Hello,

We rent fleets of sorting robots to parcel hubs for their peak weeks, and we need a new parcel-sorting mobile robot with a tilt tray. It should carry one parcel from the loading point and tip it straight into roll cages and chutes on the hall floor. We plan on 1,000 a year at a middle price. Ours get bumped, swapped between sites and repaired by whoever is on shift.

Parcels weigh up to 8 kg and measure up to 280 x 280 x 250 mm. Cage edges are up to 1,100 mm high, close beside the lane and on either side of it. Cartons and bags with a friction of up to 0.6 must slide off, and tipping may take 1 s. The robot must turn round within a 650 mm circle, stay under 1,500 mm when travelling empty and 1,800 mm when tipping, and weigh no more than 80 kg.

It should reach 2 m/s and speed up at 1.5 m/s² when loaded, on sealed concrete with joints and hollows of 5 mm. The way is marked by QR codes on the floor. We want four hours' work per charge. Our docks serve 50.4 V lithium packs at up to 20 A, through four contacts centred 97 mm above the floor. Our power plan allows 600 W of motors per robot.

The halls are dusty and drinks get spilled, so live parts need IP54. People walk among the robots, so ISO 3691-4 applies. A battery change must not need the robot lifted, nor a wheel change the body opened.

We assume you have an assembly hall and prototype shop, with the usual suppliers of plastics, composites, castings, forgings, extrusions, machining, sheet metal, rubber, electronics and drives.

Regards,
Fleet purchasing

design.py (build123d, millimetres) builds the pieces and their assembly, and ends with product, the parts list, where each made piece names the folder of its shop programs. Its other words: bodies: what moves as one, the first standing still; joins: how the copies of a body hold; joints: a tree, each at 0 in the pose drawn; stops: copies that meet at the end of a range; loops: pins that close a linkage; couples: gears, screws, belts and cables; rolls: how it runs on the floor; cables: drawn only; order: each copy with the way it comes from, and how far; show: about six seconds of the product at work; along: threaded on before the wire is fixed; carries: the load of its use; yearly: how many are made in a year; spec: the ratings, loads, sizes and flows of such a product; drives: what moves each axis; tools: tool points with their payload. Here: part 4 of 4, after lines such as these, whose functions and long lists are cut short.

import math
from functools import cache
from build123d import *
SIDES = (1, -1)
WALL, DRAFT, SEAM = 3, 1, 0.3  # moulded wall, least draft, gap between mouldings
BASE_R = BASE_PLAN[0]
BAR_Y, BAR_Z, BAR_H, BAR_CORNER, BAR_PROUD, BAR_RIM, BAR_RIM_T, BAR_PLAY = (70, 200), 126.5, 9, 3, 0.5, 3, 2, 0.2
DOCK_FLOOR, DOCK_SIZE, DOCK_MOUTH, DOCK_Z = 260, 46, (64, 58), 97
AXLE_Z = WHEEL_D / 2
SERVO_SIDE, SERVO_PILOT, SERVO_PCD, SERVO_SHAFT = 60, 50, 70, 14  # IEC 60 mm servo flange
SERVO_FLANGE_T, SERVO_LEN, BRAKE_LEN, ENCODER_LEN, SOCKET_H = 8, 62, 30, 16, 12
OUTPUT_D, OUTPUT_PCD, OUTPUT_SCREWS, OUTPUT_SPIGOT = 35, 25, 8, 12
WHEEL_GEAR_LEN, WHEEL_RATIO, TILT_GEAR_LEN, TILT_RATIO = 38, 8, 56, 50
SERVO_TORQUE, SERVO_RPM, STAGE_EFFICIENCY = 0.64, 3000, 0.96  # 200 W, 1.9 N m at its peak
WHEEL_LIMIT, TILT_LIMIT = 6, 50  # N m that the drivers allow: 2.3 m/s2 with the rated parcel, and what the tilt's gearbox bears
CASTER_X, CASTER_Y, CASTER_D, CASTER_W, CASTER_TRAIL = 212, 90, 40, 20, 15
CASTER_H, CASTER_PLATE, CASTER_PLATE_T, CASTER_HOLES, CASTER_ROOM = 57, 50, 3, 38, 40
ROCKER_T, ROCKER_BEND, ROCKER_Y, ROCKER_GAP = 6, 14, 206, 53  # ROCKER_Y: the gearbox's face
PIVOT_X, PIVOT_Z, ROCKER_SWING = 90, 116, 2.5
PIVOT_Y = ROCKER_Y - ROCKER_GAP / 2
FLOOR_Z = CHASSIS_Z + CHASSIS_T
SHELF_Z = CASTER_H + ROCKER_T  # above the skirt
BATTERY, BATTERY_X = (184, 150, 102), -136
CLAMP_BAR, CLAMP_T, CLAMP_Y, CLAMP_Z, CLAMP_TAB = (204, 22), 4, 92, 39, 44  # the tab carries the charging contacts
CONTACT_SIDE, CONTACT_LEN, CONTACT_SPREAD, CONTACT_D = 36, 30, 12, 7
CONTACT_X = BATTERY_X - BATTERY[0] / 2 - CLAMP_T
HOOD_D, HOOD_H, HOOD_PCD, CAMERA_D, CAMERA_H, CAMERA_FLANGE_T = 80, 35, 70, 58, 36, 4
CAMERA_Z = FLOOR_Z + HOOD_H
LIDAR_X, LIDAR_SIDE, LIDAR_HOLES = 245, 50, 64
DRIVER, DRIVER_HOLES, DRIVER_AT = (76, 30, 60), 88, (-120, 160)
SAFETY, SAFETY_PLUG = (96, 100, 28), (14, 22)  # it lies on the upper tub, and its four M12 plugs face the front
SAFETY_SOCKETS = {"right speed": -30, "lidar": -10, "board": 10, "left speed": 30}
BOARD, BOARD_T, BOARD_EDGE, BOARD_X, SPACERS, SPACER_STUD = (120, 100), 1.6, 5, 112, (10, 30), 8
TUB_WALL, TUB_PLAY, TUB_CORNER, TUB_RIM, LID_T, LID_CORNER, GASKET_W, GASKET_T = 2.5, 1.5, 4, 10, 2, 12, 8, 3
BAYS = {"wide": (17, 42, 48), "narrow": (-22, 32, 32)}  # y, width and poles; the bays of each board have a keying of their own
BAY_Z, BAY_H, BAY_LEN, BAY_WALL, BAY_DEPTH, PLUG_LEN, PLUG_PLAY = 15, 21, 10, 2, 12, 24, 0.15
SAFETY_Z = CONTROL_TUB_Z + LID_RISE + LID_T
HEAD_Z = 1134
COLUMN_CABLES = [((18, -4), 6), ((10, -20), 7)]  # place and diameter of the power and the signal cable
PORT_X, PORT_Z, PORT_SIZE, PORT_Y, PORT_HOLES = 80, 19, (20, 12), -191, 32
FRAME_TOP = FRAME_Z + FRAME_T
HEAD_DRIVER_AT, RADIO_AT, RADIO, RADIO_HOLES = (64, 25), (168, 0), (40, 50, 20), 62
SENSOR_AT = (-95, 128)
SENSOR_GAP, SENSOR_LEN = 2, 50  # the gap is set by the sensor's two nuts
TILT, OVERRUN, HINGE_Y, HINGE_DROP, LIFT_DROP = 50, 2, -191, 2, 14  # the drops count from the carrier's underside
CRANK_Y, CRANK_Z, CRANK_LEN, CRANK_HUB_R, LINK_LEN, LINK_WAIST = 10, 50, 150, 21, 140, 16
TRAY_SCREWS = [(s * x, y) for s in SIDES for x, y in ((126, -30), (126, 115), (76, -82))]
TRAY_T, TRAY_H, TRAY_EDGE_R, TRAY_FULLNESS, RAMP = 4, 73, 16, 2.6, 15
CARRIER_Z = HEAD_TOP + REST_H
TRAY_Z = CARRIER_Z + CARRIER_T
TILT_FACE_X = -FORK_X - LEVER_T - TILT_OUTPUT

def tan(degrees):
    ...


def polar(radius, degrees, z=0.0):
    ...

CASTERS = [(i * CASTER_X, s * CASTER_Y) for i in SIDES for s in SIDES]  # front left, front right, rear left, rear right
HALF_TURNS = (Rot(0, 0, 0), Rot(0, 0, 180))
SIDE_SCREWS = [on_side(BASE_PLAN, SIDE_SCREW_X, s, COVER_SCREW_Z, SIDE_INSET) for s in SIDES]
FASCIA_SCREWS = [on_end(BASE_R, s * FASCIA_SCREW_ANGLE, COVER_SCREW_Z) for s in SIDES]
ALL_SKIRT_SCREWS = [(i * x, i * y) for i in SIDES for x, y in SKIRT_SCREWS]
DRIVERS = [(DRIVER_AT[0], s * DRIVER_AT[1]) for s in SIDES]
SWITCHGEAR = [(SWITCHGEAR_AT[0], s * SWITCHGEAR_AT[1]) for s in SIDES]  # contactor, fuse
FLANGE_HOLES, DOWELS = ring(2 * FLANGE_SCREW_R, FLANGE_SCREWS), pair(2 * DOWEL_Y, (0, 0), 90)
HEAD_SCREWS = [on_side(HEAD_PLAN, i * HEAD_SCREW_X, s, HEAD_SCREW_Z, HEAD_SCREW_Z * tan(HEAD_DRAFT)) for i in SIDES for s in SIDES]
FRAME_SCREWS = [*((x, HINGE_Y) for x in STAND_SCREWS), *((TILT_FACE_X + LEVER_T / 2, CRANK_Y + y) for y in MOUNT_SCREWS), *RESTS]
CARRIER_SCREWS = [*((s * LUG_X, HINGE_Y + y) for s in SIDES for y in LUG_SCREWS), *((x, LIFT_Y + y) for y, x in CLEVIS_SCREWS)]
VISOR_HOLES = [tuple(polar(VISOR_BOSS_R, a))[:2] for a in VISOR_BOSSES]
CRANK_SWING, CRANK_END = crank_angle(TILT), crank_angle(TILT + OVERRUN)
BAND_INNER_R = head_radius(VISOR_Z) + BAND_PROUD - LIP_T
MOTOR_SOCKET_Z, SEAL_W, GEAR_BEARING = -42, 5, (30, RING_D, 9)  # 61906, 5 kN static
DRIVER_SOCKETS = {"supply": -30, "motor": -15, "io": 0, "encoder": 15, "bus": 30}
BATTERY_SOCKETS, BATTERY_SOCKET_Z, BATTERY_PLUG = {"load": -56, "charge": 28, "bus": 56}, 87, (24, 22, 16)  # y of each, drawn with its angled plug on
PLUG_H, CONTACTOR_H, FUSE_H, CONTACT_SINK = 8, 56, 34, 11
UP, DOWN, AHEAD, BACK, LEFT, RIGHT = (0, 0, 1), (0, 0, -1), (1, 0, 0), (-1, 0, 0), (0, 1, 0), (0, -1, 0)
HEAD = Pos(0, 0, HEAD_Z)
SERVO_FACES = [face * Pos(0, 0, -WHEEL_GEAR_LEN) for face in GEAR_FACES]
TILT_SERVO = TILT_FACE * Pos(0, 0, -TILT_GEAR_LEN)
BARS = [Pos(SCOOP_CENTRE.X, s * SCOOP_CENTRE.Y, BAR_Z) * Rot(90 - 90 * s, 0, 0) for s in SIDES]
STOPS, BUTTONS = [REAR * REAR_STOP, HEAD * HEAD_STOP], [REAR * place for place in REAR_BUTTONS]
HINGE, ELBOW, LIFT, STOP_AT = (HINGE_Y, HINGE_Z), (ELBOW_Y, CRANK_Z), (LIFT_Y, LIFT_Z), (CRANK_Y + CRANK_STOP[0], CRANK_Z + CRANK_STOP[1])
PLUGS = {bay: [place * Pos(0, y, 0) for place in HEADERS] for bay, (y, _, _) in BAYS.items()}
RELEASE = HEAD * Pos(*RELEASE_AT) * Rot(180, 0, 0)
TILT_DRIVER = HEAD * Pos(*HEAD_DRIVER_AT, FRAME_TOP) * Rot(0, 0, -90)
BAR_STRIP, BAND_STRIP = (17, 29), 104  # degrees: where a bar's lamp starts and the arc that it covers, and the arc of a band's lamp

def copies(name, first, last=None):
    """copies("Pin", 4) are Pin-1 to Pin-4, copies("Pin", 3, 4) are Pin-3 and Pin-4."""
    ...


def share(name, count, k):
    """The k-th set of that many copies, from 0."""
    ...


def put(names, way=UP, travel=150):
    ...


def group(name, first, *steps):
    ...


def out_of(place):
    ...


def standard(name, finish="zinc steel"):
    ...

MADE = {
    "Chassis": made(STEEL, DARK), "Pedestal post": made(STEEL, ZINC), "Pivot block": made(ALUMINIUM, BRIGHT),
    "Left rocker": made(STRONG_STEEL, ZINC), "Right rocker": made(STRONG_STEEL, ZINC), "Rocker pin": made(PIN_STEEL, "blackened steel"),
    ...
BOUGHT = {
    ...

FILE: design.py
    "Head unit screw": standard("ISO4762 M4x10"), "Flare screw": standard("ISO10642 M8x25"), "Camera screw": standard("ISO4762 M5x50"), "Clamp screw": standard("ISO4762 M5x10"),
    "Hub screw": standard("ISO4762 M4x20"), "Crank screw": standard("ISO4762 M4x20"), "Servo screw": standard("ISO4762 M5x16"), "Bridge screw": standard("ISO10642 M6x35"),
    "Contact screw": standard("ISO10642 M4x12"), "Caster screw": standard("ISO7380 M5x8"), "Wheel gear screw": standard("ISO7380 M5x16"),
    "Tilt gear screw": standard("ISO7380 M5x20"), "Flange screw": standard("ISO7380 M5x18"), "Board plate screw": standard("ISO7380 M5x16"),
    "Carrier screw": standard("ISO10642 M5x16"),
    "Frame screw": standard("ISO10642 M6x20"), "Chassis screw": standard("ISO10642 M6x25"), "Deck screw": standard("ISO10642 M6x25", "blackened steel"),
    "Lid screw": standard("ISO7045 M3x6"), "Relay screw": standard("ISO7045 M3x10"), "Cover screw": standard("ISO7045 M4x8"), "Shell screw": standard("ISO7045 M4x10"),
    "Band screw": standard("TAPPING 3.5x12"), "Fascia screw": standard("TAPPING 3.5x12"),
}

HANDS, CORNERS = ("left", "right"), ("front left", "front right", "rear left", "rear right")
BOARDS = ("Power board-1", "Controller board-1", "Head board-1")
ROCKERS, RAILS = ("Left rocker-1", "Right rocker-1"), ("Left battery rail-1", "Right battery rail-1")


def gearbox(name, k):
    """The fixed parts of a gearbox, its output and its input."""
    return [f"{name} gear housing-{k + 1}", *share(f"{name} bearing", 2, k), f"{name} seal-{k + 1}"], f"{name} planet carrier-{k + 1}", f"{name} sun gear-{k + 1}"


def servo(name, k):
    """The fixed parts of a servo, and its rotor."""
    return [f"{name} {part}-{k + 1}" for part in ("servo housing", "stator", "brake", "encoder")], f"{name} rotor-{k + 1}"


def caster(k):
    return [f"Caster {part}-{k + 1}" for part in ("plate", "fork", "wheel")] + share("Caster bearing", 2, k)


def hinge(name, on, moves, at, axis, **more):
    return {"name": name, "type": "hinge", "on": on, "moves": moves, "at": list(at), "axis": list(axis), **more}


def in_head(centre):
    return 0, centre[0], HEAD_Z + centre[1]


bodies, joints, stops, couples, drives = {"frame": ["Chassis-1"]}, [], [], [], []
for k, (hand, side) in enumerate(zip(HANDS, SIDES)):
    (gear_case, output, pinion), (servo_case, shaft) = gearbox("Wheel", k), servo("Wheel", k)
    rocker, wheel, motor = f"{hand} rocker", f"{hand} wheel", f"{hand} rotor"
    bodies[rocker] = [ROCKERS[k], *gear_case, *servo_case, *share("Servo screw", 4, k), *share("Wheel gear screw", 4, k), f"Wheel guard-{k + 1}", *share("Guard screw", 2, k),
                      caster(k)[0], *share("Caster screw", 4, k), f"Rocker pin-{k + 1}", *share("Rocker clip", 2, k)]
    bodies[wheel] = [output, f"Wheel hub-{k + 1}", f"Tyre-{k + 1}", *share("Hub screw", OUTPUT_SCREWS, k)]
    bodies[motor] = [shaft, pinion]
    # the floor sets a rocker's angle, through its wheel and its caster
    joints += [hinge(rocker, "frame", rocker, (PIVOT_X, side * PIVOT_Y, PIVOT_Z), LEFT, range=[-ROCKER_SWING, ROCKER_SWING], holds_by="load"),
               hinge(wheel, rocker, wheel, (0, side * ROCKER_Y, AXLE_Z), LEFT),
               hinge(motor, rocker, motor, (0, side * (ROCKER_Y - WHEEL_GEAR_LEN), AXLE_Z), LEFT)]
    stops += [{"joint": rocker, "at": way * ROCKER_SWING, "between": [ROCKERS[k], met]} for way, met in zip(SIDES, ("Chassis-1", share("Rocker buffer", 2, k)[1]))]
    couples.append({"follows": motor, "drive": wheel, "ratio": WHEEL_RATIO, "between": [pinion, output], "unit": True})
    drives.append({"joint": wheel, "by": [servo_case[1], shaft], "rated": round(SERVO_TORQUE * WHEEL_RATIO * STAGE_EFFICIENCY, 1),
                   "peak": WHEEL_LIMIT, "speed": 6 * SERVO_RPM / WHEEL_RATIO, "brake": True})
for k, (corner, (x, y)) in enumerate(zip(CORNERS, CASTERS)):
    swivel, roll = f"{corner} swivel", f"{corner} caster"
    bodies[swivel], bodies[roll] = [caster(k)[1]], caster(k)[2:]
    joints += [hinge(swivel, f"{HANDS[k]} rocker" if x > 0 else "frame", swivel, (x, y, CASTER_H - 15), UP),
               hinge(roll, swivel, roll, (x - CASTER_TRAIL, y, CASTER_D / 2), LEFT)]
(gear_case, output, pinion), (servo_case, shaft) = gearbox("Tilt", 0), servo("Tilt", 0)
bodies["crank"] = [output, "Crank-1", *copies("Crank screw", OUTPUT_SCREWS), "Elbow screw-1"]
bodies["tilt rotor"] = [shaft, pinion]
bodies["link"] = ["Link-1", *copies("Tilt bush", 4)]
bodies["tray"] = ["Tray-1", "Tray carrier-1", *copies("Tray lug", 2), *copies("Tilt bush", 5, 8), "Lift clevis-1", "Lift screw-1", *copies("Carrier screw", len(CARRIER_SCREWS)),
                  *(name for part in ("insert", "washer", "screw") for name in copies(f"Tray {part}", len(TRAY_SCREWS)))]
joints += [hinge("tilt", "frame", "crank", (TILT_FACE_X, CRANK_Y, HEAD_Z + CRANK_Z), AHEAD, range=[0, CRANK_END]),
           hinge("tilt rotor", "frame", "tilt rotor", TILT_SERVO.position, AHEAD),
           hinge("elbow", "crank", "link", in_head(ELBOW), AHEAD),
           hinge("tray hinge", "frame", "tray", in_head(HINGE), AHEAD)]
stops += [{"joint": "tilt", "at": 0, "between": ["Tray carrier-1", "Rest pad-2"]}, {"joint": "tilt", "at": CRANK_END, "between": ["Crank-1", "Crank stop sleeve-1"]}]
couples.append({"follows": "tilt rotor", "drive": "tilt", "ratio": TILT_RATIO, "between": [pinion, output], "unit": True})
drives.append({"joint": "tilt", "by": [servo_case[1], shaft], "rated": round(SERVO_TORQUE * TILT_RATIO * STAGE_EFFICIENCY ** 2),
               "peak": TILT_LIMIT, "speed": 6 * SERVO_RPM / TILT_RATIO, "brake": True})

joins = [
    *([f"Pivot bush-{n + 1}", f"Pivot block-{n // 2 + 1}", "press"] for n in range(4)),
    *([name, eye, "press"] for k, eye in enumerate(("Link-1", "Link-1", "Tray lug-1", "Tray lug-2")) for name in share("Tilt bush", 2, k)),
    *([name, "Tray-1", "press"] for name in copies("Tray insert", len(TRAY_SCREWS))),  # set hot
    *(pair_ for n, board in enumerate(BOARDS, 1) for pair_ in (
        [f"Tub gasket-{n}", f"Tub lid-{n}", "glue"],
        [f"Board header-{n}", board, "solder"],
        [f"Wide plug-{n}", f"Board header-{n}", "snap"],
        [f"Narrow plug-{n}", f"Board header-{n}", "snap"])),
    *([name, "Top flange-1", "press"] for name in copies("Dowel", 2)),
    *(pair_ for n in (1, 2) for pair_ in (
        [f"Tyre-{n}", f"Wheel hub-{n}", "overmould"],
        [f"Clinch nut-{n}", RAILS[n - 1], "press"],
        [f"Battery pad-{n}", RAILS[n - 1], "glue"],
        [f"Light bar-{n}", "Front fascia-1", "glue"],
        [f"Bar lamp-{n}", f"Light bar-{n}", "glue"],  # lamps are stuck on by their lit faces, with clear tape
        [f"Band lamp-{n}", f"Light band-{n}", "glue"])),
    *([name, "Contact block-1", "press"] for name in copies("Charging contact", 4)),  # sprung in the block as it is sold
    ["Deck grommet-1", "Deck-1", "press"],  # a grommet is squeezed into its hole and holds by its lips
    ["Head grommet-1", "Top flange-1", "press"],
    ["Slot collar-1", "Head shell-1", "glue"],
    ["Deck seal-1", "Deck-1", "glue"],
    *([name, "Column tube-1", "glue"] for name in copies("Column strip", 4)),
    *([name, "Column tube-1", "weld"] for name in copies("Column flare", 2)),  # TIG in a jig, dressed flush before the coat
]


def gearmotor(name, k, screws, way):
    """The steps that put a servo on its gearbox, from that way."""
    (gear_case, output, pinion), (servo_case, shaft) = gearbox(name, k), servo(name, k)
    return [*gear_case, output, pinion], put([*servo_case, shaft], way, 40), put(share("Servo screw", 4, screws), way, 130)


def drive_steps(k):
    out, inward = (0, SIDES[k], 0), (0, -SIDES[k], 0)
    return [
        group(f"{HANDS[k]} wheel", f"Wheel hub-{k + 1}", {"put": [f"Tyre-{k + 1}"], "in_place": "poured"}),  # injected round the hub in a mould
        group(f"{HANDS[k]} drive", *gearmotor("Wheel", k, k, inward), put(ROCKERS[k], out, 40), put(share("Wheel gear screw", 4, k), out, 40),
              put(f"Wheel guard-{k + 1}", out, 40), put(share("Guard screw", 2, k), out, 40),
              put(caster(k), DOWN, 80), put(share("Caster screw", 4, k), DOWN, 80), put(f"@{HANDS[k]} wheel", out, 40), put(share("Hub screw", OUTPUT_SCREWS, k), out, 40)),
        put(f"@{HANDS[k]} drive"), put(f"Rocker pin-{k + 1}", out, 120), put(share("Rocker clip", 2, k), UP, 120),
    ]


def tub_steps(k):
    """A board goes into its tub with its header, and under its lid."""
    n = k + 1
    return [put(f"Board tub-{n}"), put(share("Short spacer", 4, k)),
            group(f"board {n}", BOARDS[k], put([f"Board header-{n}", f"Header seal-{n}"], UP, 20)), put(f"@board {n}"), put(share("Long spacer", 4, k)),
            group(f"lid {n}", f"Tub lid-{n}", put(f"Tub gasket-{n}", DOWN, 20)), put(f"@lid {n}")]


def plug_in(*names):
    return put(list(names), AHEAD, BAY_DEPTH + 2)


def bushed(name, eye, *pairs):
    return group(name, eye, *(put([share("Tilt bush", 2, k)[n] for k in pairs], way, 20) for n, way in enumerate((AHEAD, BACK))))


# Screws that clamp only metal get a medium thread locker. Those that pass through or go into a moulding get none, for it cracks ABS and PC:
# they have flat-bottomed heads and a nylon patch, and are tightened to 0.4 N m. The tray's screws seat on their inserts and leave the ABS unloaded.
# Battery change: rear fascia and cover come off, then its three plugs and the clamp, and the pack slides out over the caster bridge and the skirt; all six wheels stay on.
# The tubs are shut on the bench; no lead enters one. With the front fascia off a hand reaches the safety relay's and the controller's plugs, and with the lidar
# unscrewed the power board's. Once these are pulled, and cover and skirt drawn off, the board plate comes out at the front with no lead on it, while the column stands.
# The only fuses are in the fuse block, under the rear cover. The head's plugs are reached through its front fascia.
# Wheels come off outward. The tray lifts off with its carrier and link once the elbow screw and the two hinge screws are out.
order = [
    {"put": ["Chassis-1"]},
    put(copies("Pedestal post", 4)),
    *(step for k in (0, 1) for step in (
        group(f"{HANDS[k]} pivot", f"Pivot block-{k + 1}", put(f"Pivot bush-{2 * k + 1}", LEFT, 20), put(f"Pivot bush-{2 * k + 2}", RIGHT, 20)), put(f"@{HANDS[k]} pivot"))),
    put(copies("Chassis screw", 16), DOWN, 30),
    put(copies("Buffer washer", 2)), *(put([f"Rocker buffer-{n}", f"Rocker buffer stud-{n}"]) for n in range(1, 5)),
    put(copies("Cover bracket", 8)), put(copies("Bracket screw", 8)),
    *drive_steps(0), *drive_steps(1),
    put("Camera hood-1"), put("Code camera-1"), put(copies("Camera screw", 4)),
    group("rear casters", "Caster bridge-1", put(caster(2), DOWN, 80), put(caster(3), DOWN, 80), put(copies("Caster screw", 9, 16), DOWN, 80)),
    put(copies("Bridge pier", 2)), put("@rear casters", UP, 180), put(copies("Bridge screw", 4)),
    *(group(f"{HANDS[k]} rail", RAILS[k], put(f"Clinch nut-{k + 1}", AHEAD, 10), put(f"Battery pad-{k + 1}", BACK, 40)) for k in (0, 1)),
    put(["@left rail", "@right rail"]), put(copies("Battery screw", 4)),
    group("boards", "Board plate-1", *tub_steps(0), *tub_steps(1), put("Safety relay-1"), put(copies("Relay screw", 4))),
    put("@boards", AHEAD, 240), put(copies("Board plate screw", 2)),
    put([*copies("Servo driver", 2), "Contactor-1", "Main fuse-1"]), put(copies("Unit screw", 8)),
    # the base's harness is laid in from above and plugged in
    plug_in("Wide plug-1", "Narrow plug-1", "Wide plug-2"), put("Lidar-1"), put(copies("Unit screw", 9, 10)),
    put("Skirt-1", AHEAD, 230), put("Skirt-2", BACK, 230), put(copies("Skirt screw", len(ALL_SKIRT_SCREWS)), DOWN, 20),
    # the column's two cables are drawn through with their plugs on; then the split grommets are laid round them and pressed home
    group("column", "Column tube-1", put("Column flare-1", DOWN, 20), put("Column flare-2", UP, 20), put("Deck-1", DOWN, 20), put(copies("Flare screw", 4), DOWN, 30),
          put("Deck seal-1", DOWN, 20), put("Top flange-1", UP, 20), put(copies("Flare screw", 5, 8), UP, 30), put("Deck grommet-1", DOWN, 20), put("Head grommet-1", UP, 20),
          put(copies("Dowel", 2), UP, 20), put(copies("Column strip", 2), AHEAD, 20), put(copies("Column strip", 3, 4), BACK, 20)),
    # their lower ends reach out from under the deck: the signal cable's plug to the controller, the power cable's lugs to the contactor
    put("@column", UP, 30), put(copies("Deck screw", 8), UP, 40), plug_in("Narrow plug-2"),
    group("crank stop", "Crank stop screw-1", put("Crank stop sleeve-1", BACK, 40)),
    group("tilt drive", *gearmotor("Tilt", 0, 2, BACK), put("Motor mount-1", AHEAD, 40), put(copies("Tilt gear screw", 4), AHEAD, 40),
          put("Crank-1", AHEAD, 20), put(copies("Crank screw", OUTPUT_SCREWS), AHEAD, 40), put("@crank stop", AHEAD, 40)),
    *(group(f"band {n}", f"Light band-{n}", put(f"Band lamp-{n}", UP, 20)) for n in (1, 2)),
    group("pan", "Head pan-1", put("Release button-1", DOWN, 40), put("Button nut-3", UP, 40)),
    group("head", "Head frame-1", put("Hinge stand-1"), put("@tilt drive"), put(copies("Rest post", 4)), put(copies("Frame screw", len(FRAME_SCREWS)), DOWN, 30),
          put(["Servo driver-3", "Radio-1", "Service port-1"]), put(copies("Head unit screw", 6)), *tub_steps(2), put(copies("Lid screw", 4)), plug_in("Wide plug-3"),
          put("@pan", DOWN, 40), put(copies("Pan screw", 4), DOWN, 30), put(["@band 1", "@band 2"]), put(copies("Band screw", 6))),
    # the cables' upper ends pass the frame's hole as the head comes down, and are plugged into the head board and the tilt driver
    put("@head", UP, 30), plug_in("Narrow plug-3"),
    *({"put": [f"Flange screw-{n + 1}"], "path": [[0, 0, -30], [1.5 * x, 1.5 * y, 0]]} for n, (x, y) in enumerate(FLANGE_HOLES)),
    group("shell", "Head shell-1", put("Slot collar-1", UP, 20), put("Rear head fascia-1", DOWN), put(share("Fascia screw", len(VISOR_HOLES), 1), DOWN),
          put("Level sensor-1", DOWN), put("Sensor nut-1", UP, 30), put("Sensor nut-2", DOWN)),
    put("@shell"), *(put(f"Shell screw-{n + 1}", out_of(place), 20) for n, place in enumerate(HEAD_SCREWS)),
    *(put([f"Rest pad-{n}", f"Rest pad stud-{n}"], UP, 30) for n in range(1, 5)),
    bushed("link", "Link-1", 0, 1), bushed("lug 1", "Tray lug-1", 2), bushed("lug 2", "Tray lug-2", 3),
    group("tray", "Tray-1", put(copies("Tray insert", len(TRAY_SCREWS)), DOWN, 10)),
    group("carrier", "Tray carrier-1", put(["@lug 1", "@lug 2", "Lift clevis-1"], DOWN, 20), put(copies("Carrier screw", len(CARRIER_SCREWS)), UP, 30),
          put("@link", DOWN, 40), put("Lift screw-1", AHEAD, 150), put("@tray", UP, 20),
          put(copies("Tray washer", len(TRAY_SCREWS)), DOWN, 10), put(copies("Tray screw", len(TRAY_SCREWS)), DOWN, 20)),
    # the carrier lies on its rest pads while the hinge screws go in; the link is reached through the open front of the head
    put("@carrier", UP, 110), put("Hinge screw-1", AHEAD, 220), put("Hinge screw-2", BACK, 220), put("Elbow screw-1", AHEAD, 260),
    group("visor", "Front head fascia-1", put("Stop button-2", out_of(STOPS[1]), 50), put("Stop button nut-2", -Vector(out_of(STOPS[1])), 40)),
    put("@visor", AHEAD), put(share("Fascia screw", len(VISOR_HOLES), 0), DOWN, 130),
    group("dock", "Battery clamp-1", put(["Contact block-1", *copies("Charging contact", 4)], BACK, 20), put(copies("Contact screw", 2), AHEAD, 60)),
    put("Battery-1", BACK, 260), put("@dock", BACK, 100), put(copies("Clamp screw", 2), BACK, 100),
    put("Base cover-1", AHEAD, 290), put("Base cover-2", BACK, 290),
    group("front", "Front fascia-1", put(copies("Light bar", 2), BACK), put(copies("Bar lamp", 2), BACK)),
    put("@front", AHEAD),
    group("rear", "Rear fascia-1", put("Stop button-1", out_of(STOPS[0]), 50), put("Stop button nut-1", -Vector(out_of(STOPS[0])), 60),
          put(["Reset button-1", "Power button-1"], out_of(BUTTONS[0]), 50), put(copies("Button nut", 2), -Vector(out_of(BUTTONS[0])), 60)),
    put("@rear", BACK),
    *(put(f"Cover screw-{n + 1}", out_of(turn * place), 20)
      for n, (turn, place) in enumerate((turn, place) for places in (SIDE_SCREWS, FASCIA_SCREWS) for turn in HALF_TURNS for place in places)),
]

BEND = 3.4  # a cable's bend radius, in diameters


def lead(diameter, colour, *corners, start_on="frame"):
    """A cable along these corners, each rounded to its bend radius; its first bend may ride on another body."""
    corners = [Vector(c) for c in corners]
    ways = [(b - a).normalized() for a, b in zip(corners, corners[1:])]
    marks = [(corners[0], ways[0])]
    for corner, before, after in zip(corners[1:], ways, ways[1:]):
        half = before.get_angle(after) / 2
        reach, middle = BEND * diameter * tan(half), (before + after).normalized()
        crown = corner + (after - before).normalized() * reach * tan(half / 2)
        marks += [(corner - before * reach, before), (crown, middle), (corner + after * reach, after)]
    marks.append((corners[-1], ways[-1]))
    return {"d": diameter, "finish": f"{colour} rubber",
            "through": [[start_on if n < 4 else "frame", [round(v, 2) for v in point], [round(v, 4) for v in way]] for n, (point, way) in enumerate(marks)]}


def out(socket, z):
    """Up out of a socket to that height."""
    return socket, (*socket[:2], z)


def down(z, socket):
    """From that height down into a socket."""
    return out(socket, z)[::-1]


def leaving(bay, k, face, u, v, run):
    """Straight out of a plug's cover. At its outer "side" u counts forward and v up, at its "back" u to the left and v up, on its "top" u forward and v to the left."""
    y, width, _ = BAYS[bay]
    middle, side = Vector(TUB_RIM + BAY_LEN + PLUG_LEN / 2, 0, BAY_Z), math.copysign(1, y)
    spot, way = {"side": ((u, side * width / 2, v), (0, side, 0)), "back": ((PLUG_LEN / 2, u, v), AHEAD), "top": ((u, v, BAY_H / 2), UP)}[face]
    return [tuple((PLUGS[bay][k] * Pos(middle + Vector(spot) + Vector(way) * step)).position) for step in (0, run)]


def arriving(*where):
    return leaving(*where)[::-1]


def from_relay(name, run):
    """Forward out of one of the safety relay's plugs."""
    return [(BOARD_X + SAFETY[0] / 2 + SAFETY_PLUG[1] + step, SAFETY_SOCKETS[name], SAFETY_Z + SAFETY[2] / 2) for step in (0, run)]


def from_battery(name, side, run):
    """Sideways out of one of the battery's plugs."""
    return [(BATTERY_X - (BATTERY[0] + BATTERY_PLUG[0]) / 2, BATTERY_SOCKETS[name] + side * (BATTERY_PLUG[1] / 2 + step), SHELF_Z + BATTERY_SOCKET_Z) for step in (0, run)]


def into_lidar(side, run):
    return [(LIDAR_X - 14, side * (LIDAR_SIDE / 2 + step), 62) for step in (run, 0)]


def driver_sockets(place):
    return {name: tuple((place * Pos(x, -3, DRIVER[2] + PLUG_H)).position) for name, x in DRIVER_SOCKETS.items()}


def servo_socket(face, z):
    return tuple((face * Pos(0, SERVO_SIDE / 2 + SOCKET_H, z)).position)


def tail(place, length, run):
    """Straight out of the back of a button."""
    return [tuple((place * Pos(0, 0, -z)).position) for z in (length, length + run)]


def lamp_end(place, radius, degrees, z, run):
    """Inward from the back of a lamp strip."""
    return [tuple((place * Pos(polar(radius - 2 - step, degrees, z))).position) for step in (0, run)]


def service_loop(start, end):
    """Hangs from the last of these points down to near the chassis, and rises to the end."""
    low = FLOOR_Z + 30
    return *start, (*start[-1][:2], low), (*end[:2], low), end


def head(*points):
    return [(x, y, HEAD_Z + z) for x, y, z in points]


POWER, CONTROL, HEAD_NODE = range(len(BOARDS))
wheel_drivers, tilt_driver = [driver_sockets(Pos(x, y, FLOOR_Z)) for x, y in DRIVERS], driver_sockets(TILT_DRIVER)
contactor_top, fuse_top = ([(x + 12 * k, y, FLOOR_Z + height) for k in (-1, 0, 1)] for (x, y), height in zip(SWITCHGEAR, (CONTACTOR_H, FUSE_H)))
BRAKE_SOCKET_Z, ENCODER_SOCKET_Z = -SERVO_LEN - BRAKE_LEN / 2, 1 - SERVO_LEN - BRAKE_LEN - ENCODER_LEN / 2
tilt_motor, tilt_brake, tilt_encoder = (servo_socket(TILT_SERVO, z) for z in (MOTOR_SOCKET_Z, BRAKE_SOCKET_Z, ENCODER_SOCKET_Z))
(POWER_RISER, POWER_D), (SIGNAL_RISER, SIGNAL_D) = COLUMN_CABLES

# Rails
#   50.4 V, 20 A fuse: battery > fuse block > contactor > the three servo drivers; 12 A while it speeds up and tips; a motor takes 5.5 A rated, 10 A at its limit
#   50.4 V, 3 A fuse:  fuse block > power board > the brakes' converter, and power button > the two other converters, and the precharge relay and its 100 ohm > the drivers' bus; 1.6 A at 42 V
#   24 V, 1 A:         power board > controller board > column cable > head board; 0.8 A with all sensors and lamps on
#   24 V aux, 1 A:     power board > safety relay, the coils of contactor and relays, and the drivers' logic and encoders, which stay live through a stop; 0.75 A
#   24 V brake, 1 A:   power board > its guided relays > the three brakes, 0.3 A each; live with the power button off, and apart from the drivers' bus, so no coasting motor can feed it
#   3.3 V, 0.3 A:      a converter on each of the controller and head boards
#   58.8 V, 20 A:      dock contacts > the battery's charge port, dead until the pilot poles are bridged; charging ends at 95%, which leaves room for braking energy
# What is connected where
#   each motor and its encoder:     its servo driver, by a cable each
#   wheel brakes:                   the power board, by a cable each, behind the guided relays K1 and K2 in series, which the safety relay drives and reads back
#   tilt brake:                     its driver's brake output, which is fed through K1 by the link, column and bus cables
#   brake release button:           24 V brake > link and column cables > button > the rest contact of K2 > both wheel brakes; the safety relay reads it too
#   servo drivers:                  CAN, 24 V aux, the run signal and two safe-torque-off channels, by the bus cables from the controller board (wheels) and the head board (tilt)
#   wheel speeds:                   the safety relay, by a speed cable from each wheel driver: its encoder's tracks, and its request to lift the brakes
#   stop buttons, rear and head:    in series on the safety relay's two pulsed channels, by the stop, link, column and safety cables
#   lidar:                          two field outputs to and four field-select cores from the safety relay, by a cable of their own; supply and data from the controller board
#   reset button:                   the safety relay's reset input, through the power board; its feedback input has the rest contacts of contactor, K1 and K2 in series
#   contactor coil, 24 V 0.13 A:    fed by the safety relay, and switched by output Q3 of the controller board once the bus has reached 90%
#   battery CAN, code camera, bar lamps:             the controller board
#   level sensor, radio, service port, band lamps:   the head board
# Stops. Each begins with the safety relay dropping the run signal: the motors brake the robot at 1.2 m/s2, 3 N m a wheel, into the battery, in 1.7 s from the 2 m/s that the drivers allow.
#   obstacle (SS2):    the safety relay picks the lidar's field by the measured speed: 0.6 m wide, and 0.2, 0.5, 1.3 or 2.1 m long up to 0.3, 0.8, 1.5 or 2.05 m/s, for 0.12 s of
#                      reaction, the ramp and 0.1 m to spare. The motors hold the standstill, contactor closed and brakes lifted. Two seconds after the shortest field is clear
#                      the run signal returns by itself; while it isn't, it returns for backing away only, at 0.1 m/s at most. No reset is needed.
#   stop button (SS1): at standstill, or after 2 s at the latest, the safety relay cuts safe torque off, contactor, K1 and K2, and the brakes close on standing wheels.
#                      It starts again only on the reset button, and only if the three rest contacts have closed.
#   fault:             a missed ramp, a forbidden speed or direction, or lost power cuts the same at once. Only then do the brakes rub, at 2 m/s2; each motor tries its brake at start-up.
# Pushing by hand: the release button acts as a stop button does, and while it is held the wheel brakes lift, after any stop or with the power off; about 25 N roll the robot.
# Work ends at 44 V and the brakes' converter runs down to 35 V, so a battery too flat to drive still lifts them.
# The tray's own weight brings it down; the driver lets the motor pull with 2 N m at most on that stroke, and turns back if the tray lags: 120 N where a gap first closes, 58 from the hinge.
# Each cable has several cores and a plug or terminal at each end; cable ties and the plugs of small units aren't drawn
cables = [
    # power
    lead(7, "orange", (CONTACT_X - BATTERY_PLUG[0] / 2 + CLAMP_T, -10, DOCK_Z + CONTACT_SIDE / 2), *from_battery("charge", -1, 27)[::-1]),
    lead(8, "orange", *from_battery("load", -1, 22), *down(150, fuse_top[0])),
    lead(8, "orange", *out(fuse_top[1], 158), (-15, -156, 158), (-15, 156, 158), *down(158, contactor_top[1])),
    lead(6, "orange", (SWITCHGEAR[0][0] - 19, SWITCHGEAR[0][1], 76), (-172, SWITCHGEAR[0][1], 76), (-172, 196, 134), *down(134, wheel_drivers[0]["supply"])),
    lead(6, "orange", *out(contactor_top[0], 158), (-27, 110, 158), (-27, -126, 158), *down(158, wheel_drivers[1]["supply"])),
    lead(5, "orange", *out(fuse_top[2], 100), (-60, -178, 100), (-44, -108, 106), (40, -106, 106), (104, -60, 66), *arriving("narrow", POWER, "side", -6, -6, 21)),
    # column, and between the boards
    lead(POWER_D, "orange", *out(contactor_top[2], 122), (24, 164, 122), (24, 110, 138), (*POWER_RISER, 138), *head((*POWER_RISER, 40), (32, 22, 105)), *down(HEAD_Z + 105, tilt_driver["supply"])),
    lead(SIGNAL_D, "black", *leaving("narrow", CONTROL, "side", 0, 0, 32), (120, -70, 140), (58, -70, 140), (*SIGNAL_RISER, 140), *head((*SIGNAL_RISER, 84)), *arriving("narrow", HEAD_NODE, "top", 0, -9, 30)),
    lead(7, "black", *leaving("wide", POWER, "side", 0, -1, 25), *arriving("wide", CONTROL, "side", 0, 2, 25)),
    # wheel drives; the leads from the rockers lie in a bow that gives them slack
    *(cable for hand, side, face, sockets, bay in zip(HANDS, SIDES, SERVO_FACES, wheel_drivers, BAYS) for cable in (
        *(lead(diameter, colour, *out(servo_socket(face, along), z), (-52, side * bow, z), *down(z, sockets[name]), start_on=f"{hand} rocker")
          for name, diameter, colour, along, z, bow in (("motor", 6, "orange", MOTOR_SOCKET_Z, 146, 176), ("encoder", 4.5, "green", ENCODER_SOCKET_Z, 130, 144))),
        lead(3.5, "black", *out(servo_socket(face, BRAKE_SOCKET_Z), 128), (44, side * 84, 128), (56, side * 66, 78), *arriving(bay, POWER, "side", -8, 6, 21), start_on=f"{hand} rocker"),
        lead(4.5, "yellow", *from_relay(f"{hand} speed", 18), (196, side * 66, 149), (60, side * 66, 149), (-40, side * 112, 146), *down(138, sockets["io"])))),
    lead(5, "violet", *out(wheel_drivers[0]["bus"], 123), (-36, 110, 121), (36, 108, 121), (90, 73, 116), *arriving("wide", CONTROL, "side", -6, -2, 26)),
    lead(5, "violet", *out(wheel_drivers[1]["bus"], 122), (-40, -108, 125), (-18, -50, 118), (30, 30, 122), (51, 62, 122), *arriving("wide", CONTROL, "side", -8, 3, 22)),
    # stop circuit and buttons; a lead to a fascia has a loop, so that it can be unplugged once that is drawn off
    lead(7, "yellow", *from_relay("board", 24), (212, 62, 132), *arriving("wide", POWER, "side", 8, 4, 28)),
    lead(5, "yellow", *from_relay("lidar", 40), (222, -50, 120), *into_lidar(-1, 25)),
    lead(5, "black", (SWITCHGEAR[0][0] + 18, SWITCHGEAR[0][1] - 6, 78), (-74, 186, 86), (-56, 150, 100), (-44, 106, 104), (40, 106, 104), (104, 60, 66), *arriving("wide", POWER, "side", -8, -6, 21)),
    lead(4, "yellow", *service_loop(tail(STOPS[0], 26, 24), (-150, 132, 113)), (-96, 139, 113), (-40, 108, 112), (40, 106, 112), (104, 68, 74), *arriving("wide", POWER, "side", -8, 0, 21)),
    lead(3, "black", *service_loop(tail(BUTTONS[1], 24, 24), (-146, -136, 113)), (-96, -140, 113), (-40, -110, 113), (40, -110, 113), (104, -72, 76), *arriving("narrow", POWER, "side", 0, 0, 24)),
    lead(3, "black", *service_loop(tail(BUTTONS[0], 24, 30), (-146, -124, 118)), (-96, -138, 118), (-40, -104, 114), (40, -104, 114), (104, -66, 72), *arriving("narrow", POWER, "side", -6, 0, 21)),
    lead(4, "yellow", *tail(STOPS[1], 26, 16), *head((180, 100, 72), (142, 90, 80)), *arriving("wide", HEAD_NODE, "top", 8, 8, 26)),
    lead(3, "black", *tail(RELEASE, 24, 35), *head((-50, -97, 68)), *arriving("wide", HEAD_NODE, "top", -6, -16, 14)),
    # sensors and lamps of the base
    lead(4, "violet", *from_battery("bus", 1, 18), (-140, 140, 146), (-94, 140, 148), (-44, 96, 146), (50, 74, 143), (110, 68, 128), *arriving("wide", CONTROL, "side", -8, 8, 30)),
    lead(4.5, "grey", *out((0, 14, CAMERA_Z + CAMERA_H), 128), (30, 54, 116), (70, 60, 111), *arriving("wide", CONTROL, "side", -8, -7, 22)),
    lead(4, "grey", *leaving("wide", CONTROL, "back", 16, -2, 16), (234, 50, 100), *into_lidar(1, 24)),
    *(lead(3, "black", *lamp_end(place, BASE_R - WALL - BAR_RIM_T, BAR_STRIP[0] + 2, 0, 25), (246, side * 52, 130), *arriving("wide", CONTROL, "back", across_plug, 5, 18))
      for side, place, across_plug in zip(SIDES, BARS, (10, -14))),
    # tilt drive
    lead(6, "orange", *out(tilt_driver["motor"], HEAD_Z + 105), *head((22, -34, 105), (-50, -44, 102), (-100, -58, 76), (tilt_motor[0], -56, CRANK_Z)), tilt_motor),
    lead(3.5, "black", *out(tilt_driver["io"], HEAD_Z + 100), *head((32, -44, 100), (-70, -56, 104), (-150, -58, 94), (tilt_brake[0], -52, CRANK_Z)), tilt_brake),
    lead(4.5, "green", *out(tilt_driver["encoder"], HEAD_Z + 100), *head((36, -54, 100), (-70, -64, 104), (-170, -66, 94), (tilt_encoder[0], -52, CRANK_Z)), tilt_encoder),
    lead(5, "violet", *out(tilt_driver["bus"], HEAD_Z + 102), *arriving("wide", HEAD_NODE, "top", -6, 12, 46)),
    # sensors, lamps and radio of the head
    lead(4, "grey", *head((*SENSOR_AT, CARRIER_Z - SENSOR_GAP - SENSOR_LEN), (*SENSOR_AT, 22), (96, 112, 22), (100, 20, 22)), *arriving("wide", HEAD_NODE, "side", -6, -4, 26)),
    lead(3, "black", *lamp_end(HEAD, BAND_INNER_R, 2 - BAND_STRIP / 2, 26, 20), *arriving("wide", HEAD_NODE, "back", -10, -5, 22)),
    lead(3, "black", *lamp_end(HEAD, BAND_INNER_R, 178 + BAND_STRIP / 2, 26, 20), *head((-90, -118, 68), (-40, -114, 68)), *arriving("wide", HEAD_NODE, "top", 0, -16, 18)),
    lead(4, "grey", *head((RADIO_AT[0] - RADIO[0] / 2, -10, 26), (112, -10, 26)), *arriving("wide", HEAD_NODE, "side", 6, -4, 26)),
    lead(3.5, "grey", *head((PORT_X, PORT_Y + 11, FRAME_TOP + 9), (PORT_X, PORT_Y + 11, 44), (120, -160, 48)), *arriving("wide", HEAD_NODE, "back", -16, 4, 14)),
]

PAYLOAD = 8
product = {
    "name": "Parcel sorting robot with tilt tray",
    "yearly": 1000,
    "pieces": {**{name: {"folder": name.lower().replace(" ", "_"), **words} for name, words in MADE.items()}, **BOUGHT},
    "bodies": bodies,
    "joins": joins,
    "joints": joints,
    "stops": stops,
    "loops": [{"between": ["link", "tray"], "at": list(in_head(LIFT)), "axis": list(AHEAD)}],
    "couples": couples,
    "drives": drives,
    "rolls": {"along": list(AHEAD), "wheels": [*([f"{hand} wheel", f"Tyre-{k + 1}"] for k, hand in enumerate(HANDS)),
                                               *([f"{corner} caster", caster(k)[2]] for k, corner in enumerate(CORNERS))]},
    "tools": [{"on": "Tray-1", "at": [0, 0, HEAD_Z + TRAY_Z + TRAY_T], "payload_kg": PAYLOAD}],
    "carries": [{"on": ["Tray-1"], "newtons": 10 * PAYLOAD}],
    "cables": cables,
    "order": order,
    "show": [{"light": True, "seconds": 0.4}, {"move": {"roll": 600}, "seconds": 1.6}, {"move": {"tilt": CRANK_SWING}, "seconds": 1.2},
             {"move": {"tilt": 0}, "seconds": 1.2}, {"move": {"roll": 0}, "seconds": 1.6}],
    "spec": {"size": [560, 510, 1345], "grams": 70000, "volts": 50.4, "watts": 600,
             "work": [{"drive": "tilt", "by": "motor", "out": "tray hinge", "travel": TILT - 1, "newtons": 10 * PAYLOAD * -HINGE_Y, "rated": 1000 * drives[-1]["rated"]}]},
}
